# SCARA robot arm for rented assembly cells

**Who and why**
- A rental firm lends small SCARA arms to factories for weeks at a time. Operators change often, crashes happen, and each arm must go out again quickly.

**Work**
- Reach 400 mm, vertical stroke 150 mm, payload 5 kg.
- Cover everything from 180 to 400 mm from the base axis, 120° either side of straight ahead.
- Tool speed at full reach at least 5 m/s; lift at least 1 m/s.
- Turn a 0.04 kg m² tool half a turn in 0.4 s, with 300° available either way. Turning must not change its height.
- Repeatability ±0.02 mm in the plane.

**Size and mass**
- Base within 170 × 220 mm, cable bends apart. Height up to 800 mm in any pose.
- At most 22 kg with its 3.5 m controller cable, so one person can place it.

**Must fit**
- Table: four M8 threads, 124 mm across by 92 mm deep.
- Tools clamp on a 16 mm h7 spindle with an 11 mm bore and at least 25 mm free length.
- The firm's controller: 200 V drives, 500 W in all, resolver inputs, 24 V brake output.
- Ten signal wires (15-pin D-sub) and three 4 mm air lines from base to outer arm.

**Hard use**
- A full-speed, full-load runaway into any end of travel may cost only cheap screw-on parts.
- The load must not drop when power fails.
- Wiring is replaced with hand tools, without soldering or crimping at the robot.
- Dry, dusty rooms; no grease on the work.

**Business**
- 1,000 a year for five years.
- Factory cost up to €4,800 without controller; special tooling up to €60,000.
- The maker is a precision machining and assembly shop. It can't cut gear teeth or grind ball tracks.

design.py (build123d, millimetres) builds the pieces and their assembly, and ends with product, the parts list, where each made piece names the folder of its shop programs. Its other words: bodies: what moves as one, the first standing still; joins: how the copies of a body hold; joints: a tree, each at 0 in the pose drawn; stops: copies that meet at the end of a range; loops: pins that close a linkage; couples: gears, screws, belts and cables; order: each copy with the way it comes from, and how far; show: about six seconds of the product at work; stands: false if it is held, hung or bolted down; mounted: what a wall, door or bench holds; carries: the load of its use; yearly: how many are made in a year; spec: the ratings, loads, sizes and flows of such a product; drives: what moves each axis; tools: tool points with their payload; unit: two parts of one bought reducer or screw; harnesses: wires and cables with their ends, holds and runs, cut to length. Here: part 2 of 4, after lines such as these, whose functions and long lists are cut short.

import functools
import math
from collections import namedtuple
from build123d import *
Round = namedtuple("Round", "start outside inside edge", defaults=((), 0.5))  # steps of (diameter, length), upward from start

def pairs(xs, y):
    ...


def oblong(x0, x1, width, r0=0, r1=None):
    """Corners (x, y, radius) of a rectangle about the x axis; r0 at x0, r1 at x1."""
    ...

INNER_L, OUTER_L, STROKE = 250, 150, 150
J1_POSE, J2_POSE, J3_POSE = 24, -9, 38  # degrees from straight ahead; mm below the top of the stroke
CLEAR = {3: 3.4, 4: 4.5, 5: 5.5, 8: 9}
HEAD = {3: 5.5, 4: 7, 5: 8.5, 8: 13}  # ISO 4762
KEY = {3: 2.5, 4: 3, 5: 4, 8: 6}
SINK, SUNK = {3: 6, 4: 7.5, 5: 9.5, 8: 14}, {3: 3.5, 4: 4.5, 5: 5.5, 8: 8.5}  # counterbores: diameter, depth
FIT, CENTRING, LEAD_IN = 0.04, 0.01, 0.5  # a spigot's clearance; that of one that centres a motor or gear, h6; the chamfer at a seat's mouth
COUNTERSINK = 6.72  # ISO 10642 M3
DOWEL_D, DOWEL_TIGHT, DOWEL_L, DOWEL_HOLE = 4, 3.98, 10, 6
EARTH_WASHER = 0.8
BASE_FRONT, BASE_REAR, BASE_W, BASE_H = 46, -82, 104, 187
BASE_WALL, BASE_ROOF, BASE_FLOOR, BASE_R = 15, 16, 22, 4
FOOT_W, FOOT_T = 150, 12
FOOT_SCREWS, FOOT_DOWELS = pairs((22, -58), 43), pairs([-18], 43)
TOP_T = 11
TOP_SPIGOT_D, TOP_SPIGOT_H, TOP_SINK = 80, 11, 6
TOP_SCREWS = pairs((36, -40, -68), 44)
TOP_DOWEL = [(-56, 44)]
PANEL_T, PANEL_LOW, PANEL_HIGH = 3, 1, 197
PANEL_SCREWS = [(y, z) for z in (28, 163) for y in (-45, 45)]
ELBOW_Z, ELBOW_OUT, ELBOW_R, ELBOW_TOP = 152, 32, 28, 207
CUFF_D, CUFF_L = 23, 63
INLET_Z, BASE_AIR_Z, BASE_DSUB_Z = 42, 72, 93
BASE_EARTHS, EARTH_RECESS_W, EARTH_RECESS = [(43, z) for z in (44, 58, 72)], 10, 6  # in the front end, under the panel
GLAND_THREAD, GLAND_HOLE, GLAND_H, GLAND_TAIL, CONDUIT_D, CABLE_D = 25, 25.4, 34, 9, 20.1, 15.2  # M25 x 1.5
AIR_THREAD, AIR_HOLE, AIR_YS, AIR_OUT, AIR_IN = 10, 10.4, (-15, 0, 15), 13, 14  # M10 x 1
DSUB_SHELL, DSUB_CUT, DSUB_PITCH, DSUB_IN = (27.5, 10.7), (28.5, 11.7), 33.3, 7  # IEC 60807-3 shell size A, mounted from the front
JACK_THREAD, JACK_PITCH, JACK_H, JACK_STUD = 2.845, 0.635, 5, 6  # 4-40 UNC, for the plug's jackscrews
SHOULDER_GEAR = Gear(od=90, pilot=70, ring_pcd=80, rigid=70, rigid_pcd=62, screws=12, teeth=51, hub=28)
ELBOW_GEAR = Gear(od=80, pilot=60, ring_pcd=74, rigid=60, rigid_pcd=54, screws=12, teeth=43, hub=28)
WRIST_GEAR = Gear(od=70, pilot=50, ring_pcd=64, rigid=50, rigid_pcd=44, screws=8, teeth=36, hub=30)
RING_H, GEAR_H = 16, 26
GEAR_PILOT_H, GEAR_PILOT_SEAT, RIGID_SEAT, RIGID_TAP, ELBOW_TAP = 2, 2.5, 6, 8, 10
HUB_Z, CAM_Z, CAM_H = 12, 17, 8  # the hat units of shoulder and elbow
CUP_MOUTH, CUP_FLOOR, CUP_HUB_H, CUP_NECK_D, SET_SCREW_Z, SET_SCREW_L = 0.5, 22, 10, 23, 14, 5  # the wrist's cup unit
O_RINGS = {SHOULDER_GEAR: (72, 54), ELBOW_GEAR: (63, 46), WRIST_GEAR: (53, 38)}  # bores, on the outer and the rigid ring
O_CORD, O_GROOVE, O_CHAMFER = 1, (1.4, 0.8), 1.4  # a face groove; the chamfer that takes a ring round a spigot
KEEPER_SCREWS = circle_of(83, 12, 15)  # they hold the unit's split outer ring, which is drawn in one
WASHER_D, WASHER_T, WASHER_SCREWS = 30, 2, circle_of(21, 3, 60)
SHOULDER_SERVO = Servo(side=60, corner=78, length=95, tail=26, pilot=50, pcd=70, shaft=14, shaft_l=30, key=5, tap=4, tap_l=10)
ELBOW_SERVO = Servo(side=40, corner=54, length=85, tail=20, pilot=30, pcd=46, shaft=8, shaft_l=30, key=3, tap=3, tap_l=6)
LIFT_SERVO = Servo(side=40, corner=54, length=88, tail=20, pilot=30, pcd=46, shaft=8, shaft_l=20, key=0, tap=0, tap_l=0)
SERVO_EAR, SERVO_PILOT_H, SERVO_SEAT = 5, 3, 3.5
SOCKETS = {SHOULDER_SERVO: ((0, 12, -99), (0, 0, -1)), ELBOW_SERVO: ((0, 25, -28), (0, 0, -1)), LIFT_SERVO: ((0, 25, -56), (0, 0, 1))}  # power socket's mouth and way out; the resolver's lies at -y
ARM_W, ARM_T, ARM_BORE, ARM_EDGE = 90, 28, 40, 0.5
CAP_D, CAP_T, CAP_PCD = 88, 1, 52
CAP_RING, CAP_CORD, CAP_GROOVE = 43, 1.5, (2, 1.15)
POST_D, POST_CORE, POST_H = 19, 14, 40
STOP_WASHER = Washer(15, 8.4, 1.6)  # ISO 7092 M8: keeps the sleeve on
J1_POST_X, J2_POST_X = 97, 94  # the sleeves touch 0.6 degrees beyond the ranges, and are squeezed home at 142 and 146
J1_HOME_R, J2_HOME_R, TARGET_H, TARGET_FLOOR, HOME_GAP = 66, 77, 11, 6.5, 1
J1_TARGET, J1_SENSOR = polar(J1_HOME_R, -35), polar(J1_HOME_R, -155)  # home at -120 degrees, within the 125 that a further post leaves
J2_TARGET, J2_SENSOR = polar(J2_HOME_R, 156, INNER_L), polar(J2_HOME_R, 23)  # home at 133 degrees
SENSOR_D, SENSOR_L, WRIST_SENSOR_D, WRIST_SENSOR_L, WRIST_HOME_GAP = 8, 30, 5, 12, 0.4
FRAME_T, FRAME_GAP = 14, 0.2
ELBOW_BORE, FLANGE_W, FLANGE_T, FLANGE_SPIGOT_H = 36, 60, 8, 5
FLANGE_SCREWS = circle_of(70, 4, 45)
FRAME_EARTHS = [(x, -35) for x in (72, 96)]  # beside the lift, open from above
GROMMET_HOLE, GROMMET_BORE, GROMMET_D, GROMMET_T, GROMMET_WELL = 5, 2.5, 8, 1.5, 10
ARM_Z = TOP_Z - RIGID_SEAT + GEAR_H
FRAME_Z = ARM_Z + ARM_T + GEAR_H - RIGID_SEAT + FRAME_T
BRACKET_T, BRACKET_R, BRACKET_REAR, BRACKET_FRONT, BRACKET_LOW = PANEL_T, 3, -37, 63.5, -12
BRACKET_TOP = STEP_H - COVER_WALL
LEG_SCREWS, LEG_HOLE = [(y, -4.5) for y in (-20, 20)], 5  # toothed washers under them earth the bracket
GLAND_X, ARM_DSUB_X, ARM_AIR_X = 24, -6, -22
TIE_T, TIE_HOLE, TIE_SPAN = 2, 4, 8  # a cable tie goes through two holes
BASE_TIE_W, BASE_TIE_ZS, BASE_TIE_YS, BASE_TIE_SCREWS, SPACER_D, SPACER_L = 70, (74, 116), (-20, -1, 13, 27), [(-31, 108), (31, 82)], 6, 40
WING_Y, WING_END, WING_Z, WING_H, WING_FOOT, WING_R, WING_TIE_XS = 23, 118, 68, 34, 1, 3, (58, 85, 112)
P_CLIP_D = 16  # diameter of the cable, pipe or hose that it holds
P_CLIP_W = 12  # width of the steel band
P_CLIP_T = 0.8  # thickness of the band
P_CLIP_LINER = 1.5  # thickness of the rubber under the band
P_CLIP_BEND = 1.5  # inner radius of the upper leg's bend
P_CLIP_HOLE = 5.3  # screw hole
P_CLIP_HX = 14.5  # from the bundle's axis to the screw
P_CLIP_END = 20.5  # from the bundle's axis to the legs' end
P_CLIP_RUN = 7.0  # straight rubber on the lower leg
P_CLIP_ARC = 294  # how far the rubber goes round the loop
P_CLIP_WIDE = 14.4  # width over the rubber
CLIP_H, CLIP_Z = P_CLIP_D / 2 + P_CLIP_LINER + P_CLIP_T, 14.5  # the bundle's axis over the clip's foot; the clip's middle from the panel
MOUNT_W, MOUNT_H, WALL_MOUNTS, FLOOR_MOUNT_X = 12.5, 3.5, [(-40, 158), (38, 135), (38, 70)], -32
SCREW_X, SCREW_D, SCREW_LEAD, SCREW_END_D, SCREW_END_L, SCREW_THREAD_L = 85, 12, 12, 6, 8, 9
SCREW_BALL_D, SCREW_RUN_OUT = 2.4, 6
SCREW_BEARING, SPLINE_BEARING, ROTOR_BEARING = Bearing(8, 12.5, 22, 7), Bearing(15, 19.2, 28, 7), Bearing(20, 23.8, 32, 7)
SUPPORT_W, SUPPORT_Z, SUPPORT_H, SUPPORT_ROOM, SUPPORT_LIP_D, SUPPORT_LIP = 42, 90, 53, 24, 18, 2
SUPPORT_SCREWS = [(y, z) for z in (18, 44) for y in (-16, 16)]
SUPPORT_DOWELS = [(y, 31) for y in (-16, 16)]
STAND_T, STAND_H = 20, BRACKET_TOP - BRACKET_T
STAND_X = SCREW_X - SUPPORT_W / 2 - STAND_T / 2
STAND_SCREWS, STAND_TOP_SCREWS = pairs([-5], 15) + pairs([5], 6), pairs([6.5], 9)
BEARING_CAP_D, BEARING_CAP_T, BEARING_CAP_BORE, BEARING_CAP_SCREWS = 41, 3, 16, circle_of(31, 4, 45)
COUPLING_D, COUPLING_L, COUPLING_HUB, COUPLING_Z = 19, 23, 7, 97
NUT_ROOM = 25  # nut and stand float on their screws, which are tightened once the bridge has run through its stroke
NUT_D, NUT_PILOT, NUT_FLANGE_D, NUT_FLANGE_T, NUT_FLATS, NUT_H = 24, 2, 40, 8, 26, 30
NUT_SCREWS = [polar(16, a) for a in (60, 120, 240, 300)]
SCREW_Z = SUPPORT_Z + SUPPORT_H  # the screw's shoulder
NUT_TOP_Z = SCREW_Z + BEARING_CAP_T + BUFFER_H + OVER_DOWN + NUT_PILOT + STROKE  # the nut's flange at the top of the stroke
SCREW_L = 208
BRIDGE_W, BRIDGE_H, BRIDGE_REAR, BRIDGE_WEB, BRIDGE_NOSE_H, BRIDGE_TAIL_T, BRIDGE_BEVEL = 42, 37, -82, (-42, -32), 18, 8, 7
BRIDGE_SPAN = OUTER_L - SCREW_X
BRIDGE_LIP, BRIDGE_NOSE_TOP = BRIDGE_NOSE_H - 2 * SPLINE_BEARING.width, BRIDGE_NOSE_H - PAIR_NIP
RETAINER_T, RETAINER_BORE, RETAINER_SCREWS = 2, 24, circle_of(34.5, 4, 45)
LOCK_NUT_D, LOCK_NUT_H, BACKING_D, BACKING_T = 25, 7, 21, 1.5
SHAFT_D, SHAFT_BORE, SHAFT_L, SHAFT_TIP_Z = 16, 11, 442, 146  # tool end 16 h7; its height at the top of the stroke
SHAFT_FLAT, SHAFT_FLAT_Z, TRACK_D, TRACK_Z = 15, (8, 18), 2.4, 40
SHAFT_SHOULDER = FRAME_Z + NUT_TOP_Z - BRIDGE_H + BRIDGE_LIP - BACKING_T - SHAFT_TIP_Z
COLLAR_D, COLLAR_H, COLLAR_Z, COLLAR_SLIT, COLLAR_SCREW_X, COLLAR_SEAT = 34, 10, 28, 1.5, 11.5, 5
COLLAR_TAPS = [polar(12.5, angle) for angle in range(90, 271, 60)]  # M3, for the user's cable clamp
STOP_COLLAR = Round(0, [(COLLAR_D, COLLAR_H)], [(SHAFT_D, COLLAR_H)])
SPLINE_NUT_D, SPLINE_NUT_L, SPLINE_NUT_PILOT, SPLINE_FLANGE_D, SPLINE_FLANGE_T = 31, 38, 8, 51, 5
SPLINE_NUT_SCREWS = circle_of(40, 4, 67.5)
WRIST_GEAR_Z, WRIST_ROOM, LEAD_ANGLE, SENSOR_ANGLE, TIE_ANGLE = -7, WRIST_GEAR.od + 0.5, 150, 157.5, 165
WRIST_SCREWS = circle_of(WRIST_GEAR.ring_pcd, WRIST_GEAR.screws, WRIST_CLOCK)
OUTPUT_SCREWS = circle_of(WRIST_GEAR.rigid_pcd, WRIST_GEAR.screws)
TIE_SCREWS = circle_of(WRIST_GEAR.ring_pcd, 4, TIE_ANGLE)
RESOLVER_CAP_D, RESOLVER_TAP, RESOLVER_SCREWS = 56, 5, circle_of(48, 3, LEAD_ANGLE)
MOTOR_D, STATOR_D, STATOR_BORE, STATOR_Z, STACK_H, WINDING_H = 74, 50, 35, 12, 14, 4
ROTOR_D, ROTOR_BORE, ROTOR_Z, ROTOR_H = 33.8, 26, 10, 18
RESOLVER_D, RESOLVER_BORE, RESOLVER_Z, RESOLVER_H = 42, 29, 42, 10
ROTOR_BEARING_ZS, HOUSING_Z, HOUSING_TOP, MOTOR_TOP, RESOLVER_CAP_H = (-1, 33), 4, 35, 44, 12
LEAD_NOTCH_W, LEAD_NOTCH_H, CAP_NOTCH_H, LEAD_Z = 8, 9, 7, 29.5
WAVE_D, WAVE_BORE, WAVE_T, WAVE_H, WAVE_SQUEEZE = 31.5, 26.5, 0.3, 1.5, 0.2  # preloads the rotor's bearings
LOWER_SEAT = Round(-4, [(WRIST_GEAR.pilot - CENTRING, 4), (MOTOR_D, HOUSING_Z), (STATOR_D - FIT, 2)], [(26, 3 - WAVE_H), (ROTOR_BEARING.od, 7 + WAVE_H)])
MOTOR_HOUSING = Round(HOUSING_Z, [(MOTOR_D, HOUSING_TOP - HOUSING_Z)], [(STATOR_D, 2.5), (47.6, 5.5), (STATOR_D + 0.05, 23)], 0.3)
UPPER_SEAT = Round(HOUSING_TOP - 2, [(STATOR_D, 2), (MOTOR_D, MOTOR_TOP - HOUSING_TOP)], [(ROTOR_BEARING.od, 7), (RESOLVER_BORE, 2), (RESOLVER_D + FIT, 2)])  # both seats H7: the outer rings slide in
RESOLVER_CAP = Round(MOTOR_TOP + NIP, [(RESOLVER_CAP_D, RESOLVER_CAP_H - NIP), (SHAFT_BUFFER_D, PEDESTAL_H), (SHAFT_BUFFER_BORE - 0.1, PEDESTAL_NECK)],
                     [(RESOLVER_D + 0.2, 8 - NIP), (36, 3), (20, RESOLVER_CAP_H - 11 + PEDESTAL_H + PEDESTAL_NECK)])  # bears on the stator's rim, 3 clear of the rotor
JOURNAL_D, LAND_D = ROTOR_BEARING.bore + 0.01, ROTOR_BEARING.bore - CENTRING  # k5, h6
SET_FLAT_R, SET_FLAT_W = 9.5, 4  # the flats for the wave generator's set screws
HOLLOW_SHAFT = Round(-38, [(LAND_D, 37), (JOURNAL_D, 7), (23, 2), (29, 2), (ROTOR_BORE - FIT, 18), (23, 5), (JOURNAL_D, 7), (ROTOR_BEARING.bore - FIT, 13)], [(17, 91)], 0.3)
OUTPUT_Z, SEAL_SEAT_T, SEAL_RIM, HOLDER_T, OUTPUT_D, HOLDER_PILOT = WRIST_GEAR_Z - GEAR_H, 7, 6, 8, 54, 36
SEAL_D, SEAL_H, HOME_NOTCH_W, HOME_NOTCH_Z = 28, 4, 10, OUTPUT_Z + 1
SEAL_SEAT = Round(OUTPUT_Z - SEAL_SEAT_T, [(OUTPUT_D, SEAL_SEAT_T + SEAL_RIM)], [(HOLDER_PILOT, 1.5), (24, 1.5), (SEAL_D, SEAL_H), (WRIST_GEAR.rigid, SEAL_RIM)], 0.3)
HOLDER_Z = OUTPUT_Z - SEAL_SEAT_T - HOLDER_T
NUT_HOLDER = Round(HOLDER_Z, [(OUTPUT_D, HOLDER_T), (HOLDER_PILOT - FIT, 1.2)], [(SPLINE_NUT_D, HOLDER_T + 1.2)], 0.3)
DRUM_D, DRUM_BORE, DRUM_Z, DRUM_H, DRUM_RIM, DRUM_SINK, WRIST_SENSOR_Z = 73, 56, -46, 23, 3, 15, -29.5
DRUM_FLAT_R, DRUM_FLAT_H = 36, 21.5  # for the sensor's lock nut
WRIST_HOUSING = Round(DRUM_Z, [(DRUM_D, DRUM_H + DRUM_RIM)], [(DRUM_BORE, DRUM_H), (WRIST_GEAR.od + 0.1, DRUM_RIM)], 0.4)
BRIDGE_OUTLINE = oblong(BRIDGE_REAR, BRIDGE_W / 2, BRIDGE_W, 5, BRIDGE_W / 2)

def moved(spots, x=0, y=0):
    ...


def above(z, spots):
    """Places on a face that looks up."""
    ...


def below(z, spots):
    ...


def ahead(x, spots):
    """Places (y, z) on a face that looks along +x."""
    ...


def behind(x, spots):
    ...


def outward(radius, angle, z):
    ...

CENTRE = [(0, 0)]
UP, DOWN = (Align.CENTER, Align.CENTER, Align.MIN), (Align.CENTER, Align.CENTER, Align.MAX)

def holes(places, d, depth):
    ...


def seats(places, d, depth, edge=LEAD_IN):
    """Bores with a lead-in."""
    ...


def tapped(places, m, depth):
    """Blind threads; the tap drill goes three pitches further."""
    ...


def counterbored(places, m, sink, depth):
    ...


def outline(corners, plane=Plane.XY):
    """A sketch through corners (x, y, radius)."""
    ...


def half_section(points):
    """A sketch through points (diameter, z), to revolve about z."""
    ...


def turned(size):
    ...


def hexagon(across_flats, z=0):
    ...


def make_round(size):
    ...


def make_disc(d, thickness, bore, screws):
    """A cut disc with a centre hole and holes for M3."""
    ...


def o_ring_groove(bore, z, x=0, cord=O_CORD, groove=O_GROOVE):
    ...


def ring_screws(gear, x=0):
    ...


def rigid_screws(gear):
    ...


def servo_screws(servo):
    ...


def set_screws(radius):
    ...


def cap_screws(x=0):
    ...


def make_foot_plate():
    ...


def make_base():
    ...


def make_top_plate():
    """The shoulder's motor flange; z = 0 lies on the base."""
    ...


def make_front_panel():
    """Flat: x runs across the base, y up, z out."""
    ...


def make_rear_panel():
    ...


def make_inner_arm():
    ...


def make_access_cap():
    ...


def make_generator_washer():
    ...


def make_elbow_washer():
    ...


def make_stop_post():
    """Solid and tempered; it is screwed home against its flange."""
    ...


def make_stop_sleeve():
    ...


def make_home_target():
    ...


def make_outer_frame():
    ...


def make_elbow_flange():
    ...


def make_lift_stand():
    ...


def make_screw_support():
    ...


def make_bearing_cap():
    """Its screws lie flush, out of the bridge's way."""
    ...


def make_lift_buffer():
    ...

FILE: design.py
def make_bridge():
    """Cranked, so that the ball nut rides up in the tower while the spline's bearings stay under the nose."""
    nut = [(-BRIDGE_SPAN, 0)]
    with BuildPart() as bridge:
        extrude(outline(oblong(BRIDGE_REAR, 0, BRIDGE_W, BRIDGE_OUTLINE[0][2], 0)), BRIDGE_H)
        Cylinder(BRIDGE_W / 2, BRIDGE_H, align=UP)
        extrude(outline(oblong(BRIDGE_WEB[1], BRIDGE_W, 2 * BRIDGE_W), Plane.XY.offset(BRIDGE_NOSE_TOP)), BRIDGE_H, mode=Mode.SUBTRACT)
        extrude(outline(oblong(BRIDGE_REAR, BRIDGE_WEB[0], 2 * BRIDGE_W)), BRIDGE_H - BRIDGE_TAIL_T, mode=Mode.SUBTRACT)
        chamfer(bridge.edges().group_by(Axis.Z)[-1].sort_by(Axis.X)[-1], BRIDGE_BEVEL)  # clears the nose's roof
        seats(above(BRIDGE_NOSE_TOP, CENTRE), SPLINE_BEARING.od, BRIDGE_NOSE_TOP - BRIDGE_LIP)
        holes(above(BRIDGE_NOSE_H, CENTRE), RETAINER_BORE, BRIDGE_NOSE_H)
        tapped(above(BRIDGE_NOSE_TOP, RETAINER_SCREWS), 3, 7)
        seats(above(BRIDGE_H, nut), NUT_ROOM, BRIDGE_TAIL_T)
        holes(above(BRIDGE_H, moved(NUT_SCREWS, -BRIDGE_SPAN)), 4, BRIDGE_TAIL_T)
    return bridge.part


def make_bearing_retainer():
    return make_disc(BRIDGE_W, RETAINER_T, RETAINER_BORE, RETAINER_SCREWS)


COLLAR_SCREW = Pos(COLLAR_SCREW_X, COLLAR_SEAT, COLLAR_H / 2) * Rot(-90, 0, 0)


def make_stop_collar():
    with BuildPart() as collar:
        revolve(turned(STOP_COLLAR), Axis.Z)
        Box(COLLAR_D, COLLAR_SLIT, COLLAR_H, align=(Align.MIN, Align.CENTER, Align.MIN), mode=Mode.SUBTRACT)
        holes([COLLAR_SCREW * Pos(0, 0, COLLAR_D)], SINK[4], COLLAR_D)
        holes([COLLAR_SCREW], CLEAR[4], COLLAR_SEAT)
        holes([COLLAR_SCREW], 4, COLLAR_D)
        holes(above(COLLAR_H, COLLAR_TAPS), 3, COLLAR_H)
    return collar.part


# ================================================================ Wrist
def notch(angle, width, low, high):
    """A radial slot through the wall on one side."""
    with Locations(Rot(0, 0, angle) * Pos(0, 0, low)):
        Box(MOTOR_D, width, high - low, align=(Align.MIN, Align.CENTER, Align.MIN), mode=Mode.SUBTRACT)


def make_lower_seat():
    with BuildPart() as seat:
        revolve(turned(LOWER_SEAT), Axis.Z)
        holes(above(HOUSING_Z, TIE_SCREWS), CLEAR[4], HOUSING_Z)
    return seat.part


def make_motor_housing():
    with BuildPart() as housing:
        revolve(turned(MOTOR_HOUSING), Axis.Z)
        holes(above(HOUSING_TOP, TIE_SCREWS), CLEAR[4], HOUSING_TOP)
        notch(LEAD_ANGLE, LEAD_NOTCH_W, HOUSING_TOP - LEAD_NOTCH_H, HOUSING_TOP)
    return housing.part


def make_upper_seat():
    with BuildPart() as seat:
        revolve(turned(UPPER_SEAT), Axis.Z)
        holes(above(MOTOR_TOP, TIE_SCREWS), CLEAR[4], MOTOR_TOP)
        tapped(above(MOTOR_TOP, RESOLVER_SCREWS), 3, RESOLVER_TAP)
    return seat.part


def make_resolver_cap():
    with BuildPart() as cap:
        revolve(turned(RESOLVER_CAP), Axis.Z)
        holes(below(MOTOR_TOP, RESOLVER_SCREWS), CLEAR[3], RESOLVER_CAP_H)
        notch(-LEAD_ANGLE, LEAD_NOTCH_W, MOTOR_TOP, MOTOR_TOP + CAP_NOTCH_H)
    return cap.part


def make_hollow_shaft():
    with BuildPart() as shaft:
        revolve(turned(HOLLOW_SHAFT), Axis.Z)
        with Locations(*[WRIST_UNIT * place for place in set_screws(SET_FLAT_R)]):
            Box(SET_FLAT_W, LAND_D, 1, align=UP, mode=Mode.SUBTRACT)
    return shaft.part


def make_seal_seat():
    """Its rim centres on the gear's output; the notch in the rim is the wrist's home target."""
    with BuildPart() as seat:
        revolve(turned(SEAL_SEAT), Axis.Z)
        holes(above(OUTPUT_Z, OUTPUT_SCREWS), CLEAR[3], SEAL_SEAT_T)
        notch(0, HOME_NOTCH_W, HOME_NOTCH_Z, OUTPUT_Z + SEAL_RIM)
    return seat.part


def make_nut_holder():
    with BuildPart() as holder:
        revolve(turned(NUT_HOLDER), Axis.Z)
        counterbored(below(HOLDER_Z, OUTPUT_SCREWS), 3, SUNK[3], HOLDER_T)
        holes(below(HOLDER_Z, SPLINE_NUT_SCREWS), 4, HOLDER_T)
    return holder.part


def make_wrist_housing():
    with BuildPart() as housing:
        revolve(turned(WRIST_HOUSING), Axis.Z)
        counterbored(below(DRUM_Z, WRIST_SCREWS), 3, DRUM_SINK, DRUM_H)
        holes([outward(DRUM_D / 2, SENSOR_ANGLE, WRIST_SENSOR_Z)], WRIST_SENSOR_D, DRUM_D / 4)
        with Locations(Rot(0, 0, SENSOR_ANGLE) * Pos(DRUM_FLAT_R, 0, DRUM_Z)):
            Box(DRUM_D, DRUM_D, DRUM_FLAT_H, align=(Align.MIN, Align.CENTER, Align.MIN), mode=Mode.SUBTRACT)
    return housing.part


# ================================================================ Bought drive units
def make_flexspline(gear):
    """The hat-shaped flexspline on the outer ring of the crossed roller bearing."""
    cup, pilot, race = gear.teeth - 1.6, gear.pilot - CENTRING, gear.rigid + 0.1
    with BuildPart() as ring:
        revolve(half_section([(cup, 0), (pilot - 6, 0), (pilot - 6, -GEAR_PILOT_H), (pilot - 1, -GEAR_PILOT_H), (pilot, 0.5 - GEAR_PILOT_H), (pilot, 0),
                              (gear.od - 1, 0), (gear.od, 0.5), (gear.od, RING_H), (race, RING_H), (race, 11), (race + 4, 9), (race, 7), (race, 1.5),
                              (gear.teeth, 1.5), (gear.teeth, GEAR_H - 1), (cup, GEAR_H - 1)]), Axis.Z)
        holes(above(RING_H, ring_screws(gear)), 4 if gear is SHOULDER_GEAR else CLEAR[3], RING_H)
        if gear is SHOULDER_GEAR:
            holes(above(RING_H, KEEPER_SCREWS), 3, 12)
        o_ring_groove(O_RINGS[gear][0], 0)
    return ring.part


def make_rigid_ring(gear):
    """The circular spline on the inner ring of the crossed roller bearing."""
    d, teeth = gear.rigid - CENTRING, gear.teeth + 0.2
    with BuildPart() as ring:
        revolve(half_section([(teeth + 4, 2.5), (d, 2.5), (d, 7), (d + 4, 9), (d, 11), (d, GEAR_H - 0.5), (d - 1, GEAR_H), (teeth, GEAR_H), (teeth, RING_H), (teeth + 4, RING_H)]), Axis.Z)
        holes(above(GEAR_H, rigid_screws(gear)), 3, RIGID_TAP)
        o_ring_groove(O_RINGS[gear][1], GEAR_H - O_GROOVE[1])
    return ring.part


def make_wave_generator(gear, servo):
    """The oval cam with its thin bearing, on a keyed hub."""
    steps = [(gear.hub, CAM_Z - HUB_Z), (gear.teeth - 1.7, CAM_H)]  # the Oldham coupling that lets the cam centre itself is drawn in one with them
    with BuildPart() as generator:
        revolve(turned(Round(HUB_Z, steps, [(servo.shaft + CENTRING, CAM_Z + CAM_H - HUB_Z)], 0.3)), Axis.Z)
        Box(servo.shaft / 2 + 0.45 * servo.key, servo.key + 0.02, GEAR_H, align=(Align.MIN, Align.CENTER, Align.MIN), mode=Mode.SUBTRACT)
        holes(below(HUB_Z, WASHER_SCREWS), 3, 8)
    return generator.part


def make_wrist_rigid_ring():
    """The circular spline on the outer ring of the crossed roller bearing; it stands still under the frame."""
    gear = WRIST_GEAR
    teeth, pilot, race = gear.teeth + 0.2, gear.pilot - CENTRING, gear.rigid + 0.1
    with BuildPart() as ring:
        revolve(half_section([(teeth, 0), (pilot - 6, 0), (pilot - 6, -GEAR_PILOT_H), (pilot - 1, -GEAR_PILOT_H), (pilot, 0.5 - GEAR_PILOT_H), (pilot, 0),
                              (gear.od - 1, 0), (gear.od, 0.5), (gear.od, RING_H), (race, RING_H), (race, 14), (race + 4, 12), (race, 10), (race, CAM_H), (teeth, CAM_H)]), Axis.Z)
        holes(above(RING_H, ring_screws(gear)), CLEAR[3], RING_H)
        o_ring_groove(O_RINGS[gear][0], 0)
    return ring.part


def make_wrist_flexspline():
    """The cup on the bearing's inner ring, which is the output. Its open, toothed end faces the motor and takes the oval cam."""
    gear = WRIST_GEAR
    cup, d, bore = gear.teeth - 1.6, gear.rigid - CENTRING, ROTOR_BEARING.bore + 2
    with BuildPart() as ring:
        revolve(half_section([(cup, CUP_MOUTH), (gear.teeth, CUP_MOUTH), (gear.teeth, CUP_FLOOR), (bore + 6, CUP_FLOOR), (bore + 6, CUP_FLOOR + 1),
                              (gear.teeth + 2, CUP_FLOOR + 1), (gear.teeth + 2, CAM_H + 0.5), (d, CAM_H + 0.5), (d, 10), (d + 4, 12), (d, 14),
                              (d, GEAR_H - 0.5), (d - 1, GEAR_H), (bore, GEAR_H), (bore, CUP_FLOOR - 1), (cup, CUP_FLOOR - 1)]), Axis.Z)
        holes(above(GEAR_H, rigid_screws(gear)), 3, RIGID_TAP)
        o_ring_groove(O_RINGS[gear][1], GEAR_H - O_GROOVE[1])
    return ring.part


def make_wrist_wave_generator():
    """Its neck stops on the inner ring of the rotor's lower bearing; two set screws in the hub bear on the shaft's flats."""
    start = WRIST_GEAR_Z - ROTOR_BEARING_ZS[0]
    steps = [(CUP_NECK_D, CUP_MOUTH - start), (WRIST_GEAR.teeth - 1.7, CAM_H), (WRIST_GEAR.hub, CUP_HUB_H)]
    with BuildPart() as generator:
        revolve(turned(Round(start, steps, [(ROTOR_BEARING.bore, sum(length for _, length in steps))], 0.3)), Axis.Z)
        holes(set_screws(WRIST_GEAR.hub / 2), 3, WRIST_GEAR.hub / 2)
    return generator.part


def servo_sockets(servo):
    """Mouths of the power and the resolver socket; z is the way out and x the row of pins."""
    (x, y, z), out = SOCKETS[servo]
    return [Location(Plane((x, side * y, z), x_dir=(1, 0, 0), z_dir=out)) for side in (1, -1)]


def make_servo_case(servo):
    stack = servo.length - servo.tail
    with BuildPart() as case:
        Box(servo.side, servo.side, stack, align=DOWN)
        Cylinder(servo.corner / 2, stack, align=DOWN, mode=Mode.INTERSECT)
        with Locations((0, 0, -SERVO_EAR)):
            with PolarLocations(servo.pcd / 2 - 4, 4, 45):  # the corners are relieved for the screws
                Box(servo.side, servo.side, stack, align=(Align.MIN, Align.CENTER, Align.MAX), mode=Mode.SUBTRACT)
        revolve(turned(Round(-servo.length, [(servo.side - 3, servo.tail + 2)], edge=1.5)), Axis.Z)  # resolver cover
        revolve(turned(Round(-1, [(servo.pilot - CENTRING, SERVO_PILOT_H + 1)], edge=0.3)), Axis.Z)
        holes(above(0, servo_screws(servo)), CLEAR[4], SERVO_EAR)
        holes(above(SERVO_PILOT_H, CENTRE), servo.shaft + 0.1, stack + SERVO_PILOT_H)
        holes(above(-10, CENTRE), servo.side / 2 + 1, stack - 20)
        with Locations(*servo_sockets(servo)):
            Box(16, 10.5, 12, align=DOWN)
            Box(13.4, 7.4, 6.5, align=DOWN, mode=Mode.SUBTRACT)  # Micro-Fit 3.0 header
    return case.part


def make_servo_rotor(servo):
    stack = servo.length - servo.tail
    with BuildPart() as rotor:
        revolve(turned(Round(1 - stack, [(servo.shaft, 9.1), (servo.side / 2, stack - 20.2), (servo.shaft, 10.1 + servo.shaft_l)], edge=0.3)), Axis.Z)
        if servo.key:
            with Locations((0, 0, servo.shaft_l - 1)):
                Box(servo.shaft / 2 + 0.4 * servo.key, servo.key, 14, align=(Align.MIN, Align.CENTER, Align.MAX))
            holes(above(servo.shaft_l, CENTRE), servo.tap, servo.tap_l)
    return rotor.part


def make_ball_screw():
    """z = 0 is the shoulder on its bearings."""
    journal = 2 * SCREW_BEARING.width + SCREW_THREAD_L
    with BuildPart() as track:
        with BuildLine():
            turn = Helix(SCREW_LEAD, SCREW_LEAD, SCREW_D / 2)
        with BuildSketch(Plane.XZ):
            with Locations((SCREW_D / 2 + 0.2, 0)):
                Circle(SCREW_BALL_D / 2)
        sweep(path=turn, is_frenet=True)
    with BuildPart() as screw:
        revolve(turned(Round(-journal - SCREW_END_L, [(SCREW_END_D, SCREW_END_L), (SCREW_BEARING.bore, journal), (SCREW_D, SCREW_L)], edge=0.3)), Axis.Z)
        for z in range(SCREW_RUN_OUT, SCREW_L, SCREW_LEAD):
            with Locations(Pos(0, 0, z) * Rot(0, 0, 90)):
                add(track.part, mode=Mode.SUBTRACT)
    return screw.part


def make_ball_nut():
    with BuildPart() as nut:
        revolve(turned(Round(-NUT_PILOT, [(NUT_D - FIT, NUT_PILOT), (NUT_FLANGE_D, NUT_FLANGE_T), (NUT_D, NUT_H - NUT_FLANGE_T)], [(SCREW_D + 0.1, NUT_PILOT + NUT_H)])), Axis.Z)
        Box(NUT_FLATS, 2 * NUT_FLANGE_D, 4 * NUT_H, mode=Mode.INTERSECT)
        holes(above(NUT_FLANGE_T, NUT_SCREWS), CLEAR[4], NUT_FLANGE_T)
    return nut.part


def make_coupling():
    """A slit coupling with a clamp screw in each hub."""
    bores = [(LIFT_SERVO.shaft, COUPLING_HUB), (LIFT_SERVO.shaft + 0.5, COUPLING_L - 2 * COUPLING_HUB), (SCREW_END_D, COUPLING_HUB)]
    with BuildPart() as coupling:
        revolve(turned(Round(0, [(COUPLING_D, COUPLING_L)], bores, 0.3)), Axis.Z)
        with Locations(*[Rot(0, 0, 90 * k) * Pos(2, 0, COUPLING_L / 2 + 1.6 * (k - 1.5)) for k in range(4)]):
            Box(COUPLING_D, COUPLING_D, 0.6, align=(Align.MIN, Align.CENTER, Align.CENTER), mode=Mode.SUBTRACT)
        clamp_screws = ahead(COUPLING_D / 2, [(6.5, 3.5), (6.5, COUPLING_L - 3.5)])
        holes(clamp_screws, 4.8, 5)
        holes(clamp_screws, 2, 7)
    return coupling.part


def ball_tracks(d, low, high, mode):
    with Locations((0, 0, low)):
        with PolarLocations(SHAFT_D / 2 + 0.3, 4, 45):
            Cylinder(d / 2, high - low, align=UP, mode=mode)


def make_spline_shaft():
    """z = 0 is the tool end."""
    with BuildPart() as shaft:
        revolve(turned(Round(0, [(SHAFT_D, SHAFT_SHOULDER), (SPLINE_BEARING.bore, SHAFT_L - SHAFT_SHOULDER)], [(SHAFT_BORE, SHAFT_L)])), Axis.Z)
        ball_tracks(TRACK_D, TRACK_Z, SHAFT_SHOULDER, Mode.SUBTRACT)
        with Locations((0, SHAFT_D / 2 - SHAFT_FLAT, SHAFT_FLAT_Z[0])):
            Box(SHAFT_D, 2, SHAFT_FLAT_Z[1] - SHAFT_FLAT_Z[0], align=(Align.CENTER, Align.MAX, Align.MIN), mode=Mode.SUBTRACT)
    return shaft.part


def make_spline_nut():
    """z = 0 is the face of its flange."""
    wiper = 1.5
    steps = [(SHAFT_D + 4, wiper), (SPLINE_NUT_D, SPLINE_NUT_L - SPLINE_FLANGE_T), (SPLINE_FLANGE_D, SPLINE_FLANGE_T), (SPLINE_NUT_D - FIT, SPLINE_NUT_PILOT)]
    with BuildPart() as nut:
        revolve(turned(Round(-SPLINE_NUT_L - wiper, steps, [(SHAFT_D + 0.08, wiper + SPLINE_NUT_L + SPLINE_NUT_PILOT)])), Axis.Z)
        ball_tracks(TRACK_D - 0.08, -SPLINE_NUT_L, 0, Mode.ADD)
        holes(above(0, SPLINE_NUT_SCREWS), CLEAR[4], SPLINE_FLANGE_T)
    return nut.part


def make_spline_lock_nut():
    with BuildPart() as nut:
        revolve(turned(Round(0, [(BACKING_D, 1), (LOCK_NUT_D, LOCK_NUT_H - 1)], [(SPLINE_BEARING.bore, LOCK_NUT_H)], 0.3)), Axis.Z)
        with PolarLocations(LOCK_NUT_D / 2, 4):
            Box(3.6, 4, LOCK_NUT_H, align=UP, mode=Mode.SUBTRACT)
    return nut.part


def make_backing_washer():
    """DIN 988 S 15 x 21: the spline's own shoulder is too narrow for a bearing."""
    return make_round(Round(0, [(BACKING_D, BACKING_T)], [(SPLINE_BEARING.bore + 0.05, BACKING_T)], 0))


def make_wave_washer():
    step = (WAVE_D + WAVE_BORE) / 8
    crests = [(k * step, -WAVE_SQUEEZE / 2 if k % 2 else WAVE_H - WAVE_T + WAVE_SQUEEZE / 2) for k in range(-3, 4)]
    with BuildPart() as washer:
        with BuildSketch(Plane.XZ):
            with BuildLine():
                low = Spline(*crests, tangents=[(1, 0)] * len(crests))
                high = Spline(*moved(crests, 0, WAVE_T), tangents=[(1, 0)] * len(crests))
                Line(low @ 0, high @ 0)
                Line(low @ 1, high @ 1)
            make_face()
        extrude(amount=WAVE_D, both=True)
        Cylinder(WAVE_D / 2, WAVE_D, mode=Mode.INTERSECT)
        Cylinder(WAVE_BORE / 2, WAVE_D, mode=Mode.SUBTRACT)
    return washer.part


def make_wrist_stator():
    """The lamination stack with its potted end windings and the outlet of its leads."""
    with BuildPart() as stator:
        revolve(turned(Round(STATOR_Z - WINDING_H, [(STATOR_D - 4.4, WINDING_H), (STATOR_D, STACK_H), (STATOR_D - 4.4, WINDING_H)],
                             [(STATOR_BORE + 2.6, WINDING_H), (STATOR_BORE, STACK_H), (STATOR_BORE + 2.6, WINDING_H)], 0.3)), Axis.Z)
        with Locations((0, 0, STATOR_Z)):
            with PolarLocations(STATOR_BORE / 2, 18):
                Box(2, 1.2, STACK_H, align=UP, mode=Mode.SUBTRACT)
        with Locations(outward(STATOR_D / 2 - 1, LEAD_ANGLE, LEAD_Z)):
            Box(4, 6, 4, align=DOWN)
    return stator.part


def make_wrist_rotor():
    with BuildPart() as rotor:
        revolve(turned(Round(ROTOR_Z, [(ROTOR_D, ROTOR_H)], [(ROTOR_BORE, ROTOR_H)], 0)), Axis.Z)
        with Locations((0, 0, ROTOR_Z)):
            with PolarLocations(ROTOR_D / 2, 20):  # between the magnets
                Box(3, 0.5, ROTOR_H, align=UP, mode=Mode.SUBTRACT)
    return rotor.part


def make_resolver_stator():
    return make_round(Round(RESOLVER_Z, [(RESOLVER_D, RESOLVER_H)], [(RESOLVER_BORE, RESOLVER_H)], 0.3))


def make_resolver_rotor():
    return make_round(Round(RESOLVER_Z - 2, [(23, 2), (RESOLVER_BORE - 1.2, RESOLVER_H)], [(ROTOR_BEARING.bore, RESOLVER_H + 2)], 0.3))


def make_oil_seal():
    lip = LAND_D
    with BuildPart() as seal:
        revolve(half_section([(lip + 1, 0), (SEAL_D, 0), (SEAL_D, SEAL_H), (SEAL_D - 2, SEAL_H), (SEAL_D - 2, 1.2), (lip + 3, 1.2), (lip + 3, SEAL_H - 0.5), (lip, SEAL_H - 0.5), (lip, 2.5)]), Axis.Z)
    return seal.part


def make_inner_ring(size):
    return make_round(Round(0, [(size.race, size.width)], [(size.bore, size.width)], 0))


def make_outer_ring(size):
    """With its balls and shields, which stand back from the faces."""
    bore, land = size.race + 0.1, size.od - (size.race - size.bore)
    with BuildPart() as ring:
        revolve(half_section([(bore, 0.3), (land, 0.3), (land, 0), (size.od, 0), (size.od, size.width), (land, size.width), (land, size.width - 0.3), (bore, size.width - 0.3)]), Axis.Z)
    return ring.part


def make_o_ring(bore, cord=O_CORD):
    with BuildPart() as ring:
        Torus((bore + cord) / 2, cord / 2)
    return ring.part


# ================================================================ Bought fittings: z = 0 is the panel's outer face
def make_sensor(d, length):
    """z = 0 is the sensing face."""
    return make_round(Round(-length, [(d, length)], edge=0.3))


def gland_cap(top):
    """The domed cap nut that squeezes the seal."""
    revolve(half_section([(0, top - 23), (32, top - 23), (32, top - 7), (29, top - 2.5), (24, top), (0, top)]), Axis.Z)
    extrude(hexagon(32.4, top - 22), 11)


def make_gland(bore):
    with BuildPart() as gland:
        revolve(turned(Round(-GLAND_TAIL, [(GLAND_THREAD, GLAND_TAIL), (28, GLAND_H / 2)])), Axis.Z)
        extrude(hexagon(32.4), 7)
        gland_cap(GLAND_H)
        holes(above(GLAND_H, CENTRE), bore, GLAND_H)
        holes(below(-GLAND_TAIL, CENTRE), 20, GLAND_H)
    return gland.part


def make_conduit_elbow():
    """z is the axis of the outlet, which points up; the threaded end points along +x."""
    with BuildPart() as elbow:
        gland_cap(ELBOW_TOP - ELBOW_Z)
        with Locations(Pos(ELBOW_OUT, 0, 0) * Rot(0, -90, 0)):
            add(make_round(Round(-GLAND_TAIL, [(GLAND_THREAD, GLAND_TAIL), (33, 4)])))
        for d, tail, top, mode in ((26, -1, ELBOW_R + 5, Mode.ADD), (21, GLAND_TAIL, ELBOW_TOP - ELBOW_Z - GLAND_TAIL, Mode.SUBTRACT)):
            with BuildLine(Plane.XZ) as way:
                FilletPolyline((0, top), (0, 0), (ELBOW_OUT + tail, 0), radius=ELBOW_R)
            with BuildSketch(Plane.XY.offset(top)):
                Circle(d / 2)
            sweep(path=way.line, mode=mode)
        holes(above(ELBOW_TOP - ELBOW_Z, CENTRE), CONDUIT_D, GLAND_TAIL)
    return elbow.part


def make_conduit_cuff():
    """The elbow's rubber bend relief."""
    return make_round(Round(ELBOW_TOP - ELBOW_Z, [(CUFF_D, CUFF_L)], [(CONDUIT_D, CUFF_L)], 0.4))


def make_air_fitting():
    """A bulkhead union for 4 mm tube, with a release ring at each end."""
    with BuildPart() as fitting:
        revolve(turned(Round(-AIR_IN, [(9, 1.5), (6.5, 1.5), (AIR_THREAD, AIR_IN + AIR_OUT - 6), (6.5, 1.5), (9, 1.5)], [(4, 11), (2.5, AIR_IN + AIR_OUT - 22), (4, 11)], 0.3)), Axis.Z)
        extrude(hexagon(12), 4)
    return fitting.part

def make_user_socket():
    """D-sub 15 socket with solder cups; its rows run along y."""
    with BuildPart() as socket:
        extrude(outline(oblong(-6.25, 6.25, 39.2, 1)), 1)
        extrude(outline([(-3.9, -10.9, 2), (3.9, -12.3, 2), (3.9, 12.3, 2), (-3.9, 10.9, 2)]), 7)
        Box(*DSUB_SHELL[::-1], DSUB_IN, align=DOWN)
        holes(above(7, [(1.4, 2.74 * (k - 3.5)) for k in range(8)] + [(-1.4, 2.74 * (k - 3)) for k in range(7)]), 1.1, 5)
        holes(above(1, pairs([0], DSUB_PITCH / 2)), 3.2, 1)
    return socket.part


def make_jack_post():
    """Holds the socket, and takes a jackscrew of the user's plug."""
    with BuildPart() as post:
        extrude(hexagon(4.75), JACK_H)
        revolve(turned(Round(-JACK_STUD, [(3, JACK_STUD + 1)], edge=0.3)), Axis.Z)
        holes(above(JACK_H, CENTRE), JACK_THREAD, JACK_H - 1)
    return post.part


def make_p_clip_band():
    r, b = P_CLIP_D / 2 + P_CLIP_LINER + P_CLIP_T / 2, P_CLIP_BEND + P_CLIP_T / 2  # to the middle of the band: the loop, the upper leg's bend
    zl, zu = r + P_CLIP_T / 2, 1.5 * P_CLIP_T + 0.2
    fall = math.asin((zl - zu - b) / (r + b))
    xb = (r + b) * math.cos(fall)
    deg = math.degrees(fall)
    with BuildPart() as band:
        with BuildLine(Plane.XZ) as path:
            Line((P_CLIP_END, P_CLIP_T / 2), (0, P_CLIP_T / 2))
            CenterArc((0, zl), r, -90, -270 - deg)
            CenterArc((xb, zu + b), b, 180 - deg, 90 + deg)
            Line((xb, zu), (P_CLIP_END, zu))
        with BuildSketch(Plane(origin=(P_CLIP_END, 0, P_CLIP_T / 2), x_dir=(0, 1, 0), z_dir=(-1, 0, 0))):
            Rectangle(P_CLIP_W, P_CLIP_T)
        sweep(path=path.line)
        with Locations((P_CLIP_HX, 0)):
            Cylinder(P_CLIP_HOLE / 2, 10, mode=Mode.SUBTRACT)
        fillet(band.edges().filter_by(Axis.Z).group_by(Axis.X)[-1], 0.4 * P_CLIP_W)  # the legs' rounded ends
    return band.part


def make_p_clip_liner():
    r = P_CLIP_D / 2 + P_CLIP_LINER  # the band's inside
    zl = r + P_CLIP_T
    with BuildPart() as liner:
        with BuildSketch(Plane.YZ) as channel:  # a channel that grips the band's edges
            with Locations((0, (P_CLIP_T + P_CLIP_LINER - 0.8) / 2)):
                Rectangle(P_CLIP_WIDE, P_CLIP_T + P_CLIP_LINER + 0.8)
            with Locations((0, P_CLIP_T / 2)):
                Rectangle(P_CLIP_W + 0.1, P_CLIP_T + 0.1, mode=Mode.SUBTRACT)
            with Locations((0, -0.5)):
                Rectangle(P_CLIP_W - 4, 1.2, mode=Mode.SUBTRACT)
        extrude(amount=P_CLIP_RUN)
        revolve(channel.sketch, axis=Axis((0, 0, zl), (0, 1, 0)), revolution_arc=P_CLIP_ARC)
        split(bisect_by=Plane.XY)  # the screw presses the lips flat on the face below
    return liner.part


def make_washer(size):
    return make_round(Round(0, [(size.od, size.thickness)], [(size.bore, size.thickness)], 0))


def make_tie_mount():
    with BuildPart() as mount:
        Box(MOUNT_W, MOUNT_W, 1, align=UP)
        Box(MOUNT_W / 2, MOUNT_W / 2, MOUNT_H, align=UP)
        with Locations(Pos(0, 0, 1), Pos(0, 0, 1) * Rot(0, 0, 90)):
            Box(MOUNT_W, 3, 1.5, align=UP, mode=Mode.SUBTRACT)
    return mount.part


def make_spacer():
    return make_round(Round(0, [(SPACER_D, SPACER_L)], [(3.2, SPACER_L)], 0.2))


def make_grommet():
    steps = [(GROMMET_D, GROMMET_T), (GROMMET_HOLE, GROMMET_T), (GROMMET_D, GROMMET_T)]
    return make_round(Round(-GROMMET_T, steps, [(GROMMET_BORE, 3 * GROMMET_T)], 0.3))


def make_nut(d, across_flats, height):
    with BuildPart() as nut:
        extrude(hexagon(across_flats), height)
        edge = 0.06 * across_flats
        revolve(half_section([(d, 0), (across_flats - 0.1, 0), (1.2 * across_flats, edge), (1.2 * across_flats, height - edge), (across_flats - 0.1, height), (d, height)]), Axis.Z, mode=Mode.INTERSECT)
    return nut.part


@functools.cache
def make_cap_screw(m, length):
    with BuildPart() as screw:
        revolve(half_section([(0, -length), (0.8 * m, -length), (m, 0.1 * m - length), (m, 0), (HEAD[m], 0), (HEAD[m], 0.9 * m), (HEAD[m] - 0.2 * m, m), (0, m)]), Axis.Z)
        extrude(hexagon(KEY[m], m), -0.55 * m, mode=Mode.SUBTRACT)
    return screw.part


@functools.cache
def make_button_screw(m, length):
    head, high = 1.9 * m, 0.55 * m  # ISO 7380
    with BuildPart() as screw:
        with BuildSketch(Plane.XZ):
            with BuildLine():
                side = Polyline((0.42 * m, high), (0, high), (0, -length), (0.4 * m, -length), (m / 2, 0.1 * m - length), (m / 2, 0), (head / 2, 0), (head / 2, 0.15 * high))
                RadiusArc(side @ 0, side @ 1, 0.6 * head)
            make_face()
        revolve(axis=Axis.Z)
        extrude(hexagon(KEY[m] - 0.5, high), -0.6 * high, mode=Mode.SUBTRACT)
    return screw.part


def make_countersunk_screw(length):
    head = (COUNTERSINK - 3) / 2  # ISO 10642 M3
    with BuildPart() as screw:
        revolve(half_section([(0, -length), (2.4, -length), (3, 0.3 - length), (3, -head), (COUNTERSINK, 0), (0, 0)]), Axis.Z)
        extrude(hexagon(2), -1.3, mode=Mode.SUBTRACT)
    return screw.part


def make_set_screw(m, length):
    with BuildPart() as screw:
        revolve(turned(Round(-length, [(m, length)], edge=0.3)), Axis.Z)
        extrude(hexagon(m / 2), -2, mode=Mode.SUBTRACT)
    return screw.part


def make_earth_washer():
    """DIN 6797 A 4.3: its teeth bite through the coating."""
    with BuildPart() as washer:
        revolve(turned(Round(0, [(8, EARTH_WASHER)], [(4.3, EARTH_WASHER)], 0)), Axis.Z)
        with PolarLocations(4, 8):
            Box(2, 1.2, EARTH_WASHER, align=UP, mode=Mode.SUBTRACT)
    return washer.part


def make_dowel():
    return make_round(Round(0, [(DOWEL_D, DOWEL_L)], edge=0.4))


# ================================================================ Places
FLIP = Rot(180, 0, 0)
BASE = Rot(0, 0, -90)
INNER = BASE * Rot(0, 0, J1_POSE) * Pos(0, 0, ARM_Z)
OUTER = INNER * Pos(INNER_L, 0, FRAME_Z - ARM_Z) * Rot(0, 0, J2_POSE)
WRIST, LIFT, STAND = OUTER * Pos(OUTER_L, 0, 0), OUTER * Pos(SCREW_X, 0, 0), OUTER * Pos(STAND_X, 0, 0)
TOP = BASE * Pos(0, 0, BASE_H)
SHOULDER_UNIT = Pos(0, 0, ARM_Z) * FLIP
ELBOW_UNIT = Pos(0, 0, ARM_Z + ARM_T - FRAME_Z)
WRIST_UNIT = Pos(0, 0, WRIST_GEAR_Z) * FLIP
SHOULDER_MOTOR = TOP * Pos(0, 0, -TOP_SPIGOT_H)
ELBOW_MOTOR = OUTER * Pos(0, 0, FLANGE_T) * Rot(0, 180, 0)
SUPPORT = LIFT * Pos(0, 0, SUPPORT_Z)
BRIDGE = WRIST * Pos(0, 0, NUT_TOP_Z - BRIDGE_H - J3_POSE)
BALL_NUT = LIFT * Pos(0, 0, NUT_TOP_Z - J3_POSE)
SHAFT = WRIST * Pos(0, 0, SHAFT_TIP_Z - FRAME_Z - J3_POSE)
COLLAR = SHAFT * Pos(0, 0, COLLAR_Z) * Rot(0, 0, 90)
WASHERS = [unit * Pos(0, 0, HUB_Z) * FLIP for unit in (BASE * SHOULDER_UNIT, OUTER * ELBOW_UNIT)]
CAPS = [INNER * Pos(0, 0, ARM_T), INNER * Pos(INNER_L, 0, 0) * FLIP]
POSTS = [INNER * Pos(J1_POST_X, 0, -POST_H), OUTER * Pos(J2_POST_X, 0, -FRAME_T - POST_H)]
TARGETS = [INNER * Pos(*J1_TARGET, 0) * FLIP, INNER * Pos(*J2_TARGET, ARM_T)]
SENSORS = [BASE * Pos(*J1_SENSOR, ARM_Z - TARGET_H - HOME_GAP), OUTER * ELBOW_UNIT * Pos(*J2_SENSOR, TARGET_H + HOME_GAP) * FLIP]
WRIST_SENSOR = WRIST * outward(OUTPUT_D / 2 + WRIST_HOME_GAP, SENSOR_ANGLE, WRIST_SENSOR_Z) * FLIP
FRONT_PANEL = BASE * Location(Plane.YZ.offset(BASE_FRONT))
REAR_PANEL = BASE * Rot(0, 0, 180) * Location(Plane.YZ.offset(-BASE_REAR))
ELBOW_FITTING = BASE * Pos(BASE_REAR - PANEL_T - ELBOW_OUT, 0, ELBOW_Z)
ARM_GLAND = OUTER * Pos(GLAND_X, 0, BRACKET_TOP) * Rot(0, 0, 90)
INLET, OUTLET = (REAR_PANEL * Pos(0, z, PANEL_T) for z in (INLET_Z, ELBOW_Z))
AIR_PORTS = [REAR_PANEL * Pos(-y, BASE_AIR_Z, PANEL_T) * Rot(0, 0, 90) for y in AIR_YS] + [OUTER * Pos(ARM_AIR_X, y, BRACKET_TOP) for y in AIR_YS]
USER_PORTS = [REAR_PANEL * Pos(0, BASE_DSUB_Z, PANEL_T) * Rot(0, 0, 90), OUTER * Pos(ARM_DSUB_X, 0, BRACKET_TOP)]
EARTHS = [BASE * place for place in ahead(BASE_FRONT - EARTH_RECESS, BASE_EARTHS)] + [OUTER * place * Rot(0, 0, turn) for place, turn in zip(above(0, FRAME_EARTHS), (-90, 90))]
PANEL_HOLES = [panel * place for panel in (FRONT_PANEL, REAR_PANEL) for place in above(PANEL_T, PANEL_SCREWS)]
LEG_HOLES = [OUTER * place for place in behind(BRACKET_REAR, LEG_SCREWS)]
BASE_TIE_PLATE = REAR_PANEL * Pos(0, 0, -SPACER_L - TIE_T)
WINGS = [OUTER * Pos(0, 0, WING_Z), OUTER * Pos(0, 0, WING_Z) * FLIP]
CLAMPS = [BASE * Location(Plane((BASE_REAR, 0, ELBOW_Z), x_dir=(0, 0, 1), z_dir=(1, 0, 0))), OUTER * Pos(GLAND_X, 0, STAND_H) * FLIP]
CLIPS = [clamp * Location(Plane.YZ.offset(-CLIP_H)) * Pos(0, CLIP_Z, 0) for clamp in CLAMPS]
CLIP_SEAT = Pos(P_CLIP_HX, 0, 2 * P_CLIP_T + 0.2)
MOUNTS = [BASE * Pos(x, BASE_WALL - BASE_W / 2, z) * Rot(-90, 0, 0) for x, z in WALL_MOUNTS] + [BASE * Pos(FLOOR_MOUNT_X, 0, BASE_FLOOR)]
INSIDE = Pos(0, 0, -PANEL_T) * FLIP  # from a fitting to its lock nut
DOWELS = [frame * place for frame, places in ((TOP, above(0, TOP_DOWEL)), (BASE, above(FOOT_T, FOOT_DOWELS)), (SUPPORT, behind(-SUPPORT_W / 2, SUPPORT_DOWELS))) for place in places]
SCREW_BEARINGS = [LIFT * Pos(0, 0, SCREW_Z - k * SCREW_BEARING.width) for k in (2, 1)]
SPLINE_BEARINGS = [BRIDGE * Pos(0, 0, BRIDGE_LIP + k * SPLINE_BEARING.width) for k in (0, 1)]
ROTOR_BEARINGS = [WRIST * Pos(0, 0, z) for z in ROTOR_BEARING_ZS]
O_RING_ZS = (O_GROOVE[1] / 2, GEAR_H - O_GROOVE[1] / 2)


def at(frames, places, piece):
    """A copy of the piece at each place, in each of the frames."""
    return [frame * place * piece for frame in frames for place in places]


HERE = [Pos(0, 0, 0)]

if __name__ == "__main__":
    assembly = Compound(children=[
        BASE * make_base(),  # Base-1
        BASE * make_foot_plate(),  # Foot plate-1
        *at([BASE], below(SUNK[8], FOOT_SCREWS), make_cap_screw(8, 20)),  # Foot screw
        TOP * make_top_plate(),  # Top plate-1
        *at([TOP], above(TOP_T, TOP_SCREWS), make_cap_screw(5, 20)),  # Top plate screw
        *at(DOWELS, [Pos(0, 0, -DOWEL_L / 2)], make_dowel()),  # Dowel
        FRONT_PANEL * make_front_panel(),  # Front panel-1
        REAR_PANEL * make_rear_panel(),  # Rear panel-1
        *at(PANEL_HOLES + LEG_HOLES, [Pos(0, 0, EARTH_WASHER)], make_button_screw(4, 10)),  # Panel screw

        SHOULDER_MOTOR * make_servo_case(SHOULDER_SERVO),  # Shoulder motor-1
        SHOULDER_MOTOR * make_servo_rotor(SHOULDER_SERVO),  # Shoulder motor rotor-1
        *at([SHOULDER_MOTOR], below(-SERVO_EAR, servo_screws(SHOULDER_SERVO)), make_cap_screw(4, 12)),  # Motor screw
        BASE * SHOULDER_UNIT * make_rigid_ring(SHOULDER_GEAR),  # Shoulder rigid ring-1
        INNER * FLIP * make_flexspline(SHOULDER_GEAR),  # Shoulder flexspline-1
        BASE * SHOULDER_UNIT * make_wave_generator(SHOULDER_GEAR, SHOULDER_SERVO),  # Shoulder wave generator-1
        *at([INNER * FLIP], above(RING_H, KEEPER_SCREWS), make_cap_screw(3, 10)),  # Shoulder bearing screw
        *at([SHOULDER_MOTOR], below(TOP_SINK, rigid_screws(SHOULDER_GEAR)), make_cap_screw(3, 16)),  # Shoulder gear screw
        INNER * FLIP * Pos(0, 0, O_RING_ZS[0]) * make_o_ring(O_RINGS[SHOULDER_GEAR][0]),  # Shoulder arm O ring-1
        BASE * SHOULDER_UNIT * Pos(0, 0, O_RING_ZS[1]) * make_o_ring(O_RINGS[SHOULDER_GEAR][1]),  # Shoulder plate O ring-1
        SHOULDER_MOTOR * Pos(0, 0, O_RING_ZS[0]) * make_o_ring(SHOULDER_SERVO.pilot),  # Shoulder pilot O ring-1
        WASHERS[0] * make_generator_washer(),  # Generator washer-1
        WASHERS[1] * make_elbow_washer(),  # Elbow washer-1
        *at(WASHERS, above(WASHER_T, WASHER_SCREWS), make_cap_screw(3, 8)),  # Generator screw
        WASHERS[0] * Pos(0, 0, WASHER_T) * make_cap_screw(4, 10),  # Shaft end screw-1
        WASHERS[1] * Pos(0, 0, WASHER_T) * make_cap_screw(3, 6),  # Elbow shaft screw-1

        INNER * make_inner_arm(),  # Inner arm-1
        *at([INNER], above(ARM_T - SUNK[4], ring_screws(SHOULDER_GEAR)), make_cap_screw(4, 35)),  # Inner arm screw
        *at(CAPS, HERE, make_access_cap()),  # Access cap
        *at(CAPS, above(CAP_T, cap_screws()), make_button_screw(3, 6)),  # Access cap screw
        *at(CAPS, [Pos(0, 0, -CAP_GROOVE[1] / 2)], make_o_ring(CAP_RING, CAP_CORD)),  # Access cap O ring
        *at(POSTS, HERE, make_stop_post()),  # Stop post
        *at(POSTS, HERE, make_stop_sleeve()),  # Stop sleeve
        *at(POSTS, [FLIP], make_washer(STOP_WASHER)),  # Stop washer
        *at(POSTS, below(-STOP_WASHER.thickness, CENTRE), make_cap_screw(8, 12)),  # Stop screw
        *at(TARGETS, HERE, make_home_target()),  # Home target
        *at(TARGETS, above(TARGET_FLOOR, CENTRE), make_cap_screw(4, 16)),  # Target screw
        *at(SENSORS, HERE, make_sensor(SENSOR_D, SENSOR_L)),  # Home sensor
        *at([TOP * Pos(*J1_SENSOR, TOP_T), OUTER * Pos(*J2_SENSOR, 0)], HERE, make_nut(8, 13, 4)),  # Sensor nut

        INNER * Pos(INNER_L, 0, ARM_T) * make_flexspline(ELBOW_GEAR),  # Elbow flexspline-1
        OUTER * ELBOW_UNIT * make_rigid_ring(ELBOW_GEAR),  # Elbow rigid ring-1
        OUTER * ELBOW_UNIT * make_wave_generator(ELBOW_GEAR, ELBOW_SERVO),  # Elbow wave generator-1
        *at([INNER], above(ARM_T + RING_H, ring_screws(ELBOW_GEAR, INNER_L)), make_cap_screw(3, 25)),  # Elbow gear screw
        INNER * Pos(INNER_L, 0, ARM_T + O_RING_ZS[0]) * make_o_ring(O_RINGS[ELBOW_GEAR][0]),  # Elbow arm O ring-1
        OUTER * ELBOW_UNIT * Pos(0, 0, O_RING_ZS[1]) * make_o_ring(O_RINGS[ELBOW_GEAR][1]),  # Elbow frame O ring-1
        OUTER * make_outer_frame(),  # Outer frame-1
        *at([OUTER], above(-SUNK[3], rigid_screws(ELBOW_GEAR)), make_cap_screw(3, 10)),  # Outer frame screw
        OUTER * make_elbow_flange(),  # Elbow flange-1
        *at([OUTER], above(FLANGE_T, FLANGE_SCREWS), make_cap_screw(4, 16)),  # Elbow flange screw
        OUTER * Pos(0, 0, -O_RING_ZS[0]) * make_o_ring(ELBOW_BORE),  # Elbow flange O ring-1
        ELBOW_MOTOR * Pos(0, 0, O_RING_ZS[0]) * make_o_ring(ELBOW_SERVO.pilot),  # Elbow pilot O ring-1
        ELBOW_MOTOR * make_servo_case(ELBOW_SERVO),  # Elbow motor-1
        ELBOW_MOTOR * Rot(0, 0, 180) * make_servo_rotor(ELBOW_SERVO),  # Elbow motor rotor-1
        *at([ELBOW_MOTOR, SUPPORT], below(-SERVO_EAR, servo_screws(ELBOW_SERVO)), make_cap_screw(4, 12)),  # Motor screw

        STAND * make_lift_stand(),  # Lift stand-1
        *at([STAND], below(SUNK[5] - FRAME_T, STAND_SCREWS), make_cap_screw(5, 20)),  # Stand screw
        SUPPORT * make_screw_support(),  # Screw support-1
        *at([STAND], behind(SUNK[4] - STAND_T / 2, moved(SUPPORT_SCREWS, 0, SUPPORT_Z)), make_cap_screw(4, 25)),  # Support screw
        SUPPORT * make_servo_case(LIFT_SERVO),  # Lift motor-1
        SUPPORT * make_servo_rotor(LIFT_SERVO),  # Lift motor rotor-1
        LIFT * Pos(0, 0, COUPLING_Z) * make_coupling(),  # Coupling-1
        LIFT * Pos(0, 0, SCREW_Z) * make_ball_screw(),  # Ball screw-1
        *at(SCREW_BEARINGS, HERE, make_inner_ring(SCREW_BEARING)),  # Lift bearing inner ring
        *at(SCREW_BEARINGS, HERE, make_outer_ring(SCREW_BEARING)),  # Lift bearing outer ring
        SCREW_BEARINGS[0] * FLIP * make_nut(8, 13, 8),  # Lift lock nut-1
        SUPPORT * Pos(0, 0, SUPPORT_H) * make_bearing_cap(),  # Bearing cap-1
        *at([SUPPORT], above(SUPPORT_H + BEARING_CAP_T, BEARING_CAP_SCREWS), make_countersunk_screw(8)),  # Bearing cap screw
        LIFT * Pos(0, 0, SCREW_Z + BEARING_CAP_T) * make_lift_buffer(),  # Lift buffer-1
        BALL_NUT * make_ball_nut(),  # Ball nut-1
        *at([BALL_NUT], above(NUT_FLANGE_T, NUT_SCREWS), make_cap_screw(4, 16)),  # Ball nut screw
        BRIDGE * make_bridge(),  # Bridge-1
        *at(SPLINE_BEARINGS, HERE, make_inner_ring(SPLINE_BEARING)),  # Spline bearing inner ring
        *at(SPLINE_BEARINGS, HERE, make_outer_ring(SPLINE_BEARING)),  # Spline bearing outer ring
        BRIDGE * Pos(0, 0, BRIDGE_NOSE_H) * make_bearing_retainer(),  # Bearing retainer-1
        *at([BRIDGE], above(BRIDGE_NOSE_H + RETAINER_T, RETAINER_SCREWS), make_button_screw(3, 8)),  # Retainer screw
        *at([BRIDGE], [Pos(0, 0, BRIDGE_LIP - BACKING_T), Pos(0, 0, BRIDGE_NOSE_H)], make_backing_washer()),  # Backing washer
        BRIDGE * Pos(0, 0, BRIDGE_NOSE_H + BACKING_T) * make_spline_lock_nut(),  # Spline lock nut-1
        SHAFT * make_spline_shaft(),  # Spline shaft-1
        COLLAR * make_stop_collar(),  # Stop collar-1
        COLLAR * COLLAR_SCREW * make_cap_screw(4, 12),  # Collar screw-1

        WRIST * make_lower_seat(),  # Lower seat-1
        WRIST * make_motor_housing(),  # Motor housing-1
        WRIST * make_upper_seat(),  # Upper seat-1
        *at([WRIST], above(MOTOR_TOP, TIE_SCREWS), make_cap_screw(4, 50)),  # Tie screw
        WRIST * make_wrist_stator(),  # Wrist stator-1
        WRIST * make_wrist_rotor(),  # Wrist rotor-1
        WRIST * make_hollow_shaft(),  # Hollow shaft-1
        *at(ROTOR_BEARINGS, HERE, make_inner_ring(ROTOR_BEARING)),  # Rotor bearing inner ring
        *at(ROTOR_BEARINGS, HERE, make_outer_ring(ROTOR_BEARING)),  # Rotor bearing outer ring
        ROTOR_BEARINGS[0] * Pos(0, 0, -WAVE_H) * make_wave_washer(),  # Wave washer-1
        WRIST * make_resolver_stator(),  # Resolver stator-1
        WRIST * make_resolver_rotor(),  # Resolver rotor-1
        WRIST * make_resolver_cap(),  # Resolver cap-1
        *at([WRIST], above(MOTOR_TOP + RESOLVER_CAP_H, RESOLVER_SCREWS), make_cap_screw(3, 16)),  # Resolver cap screw
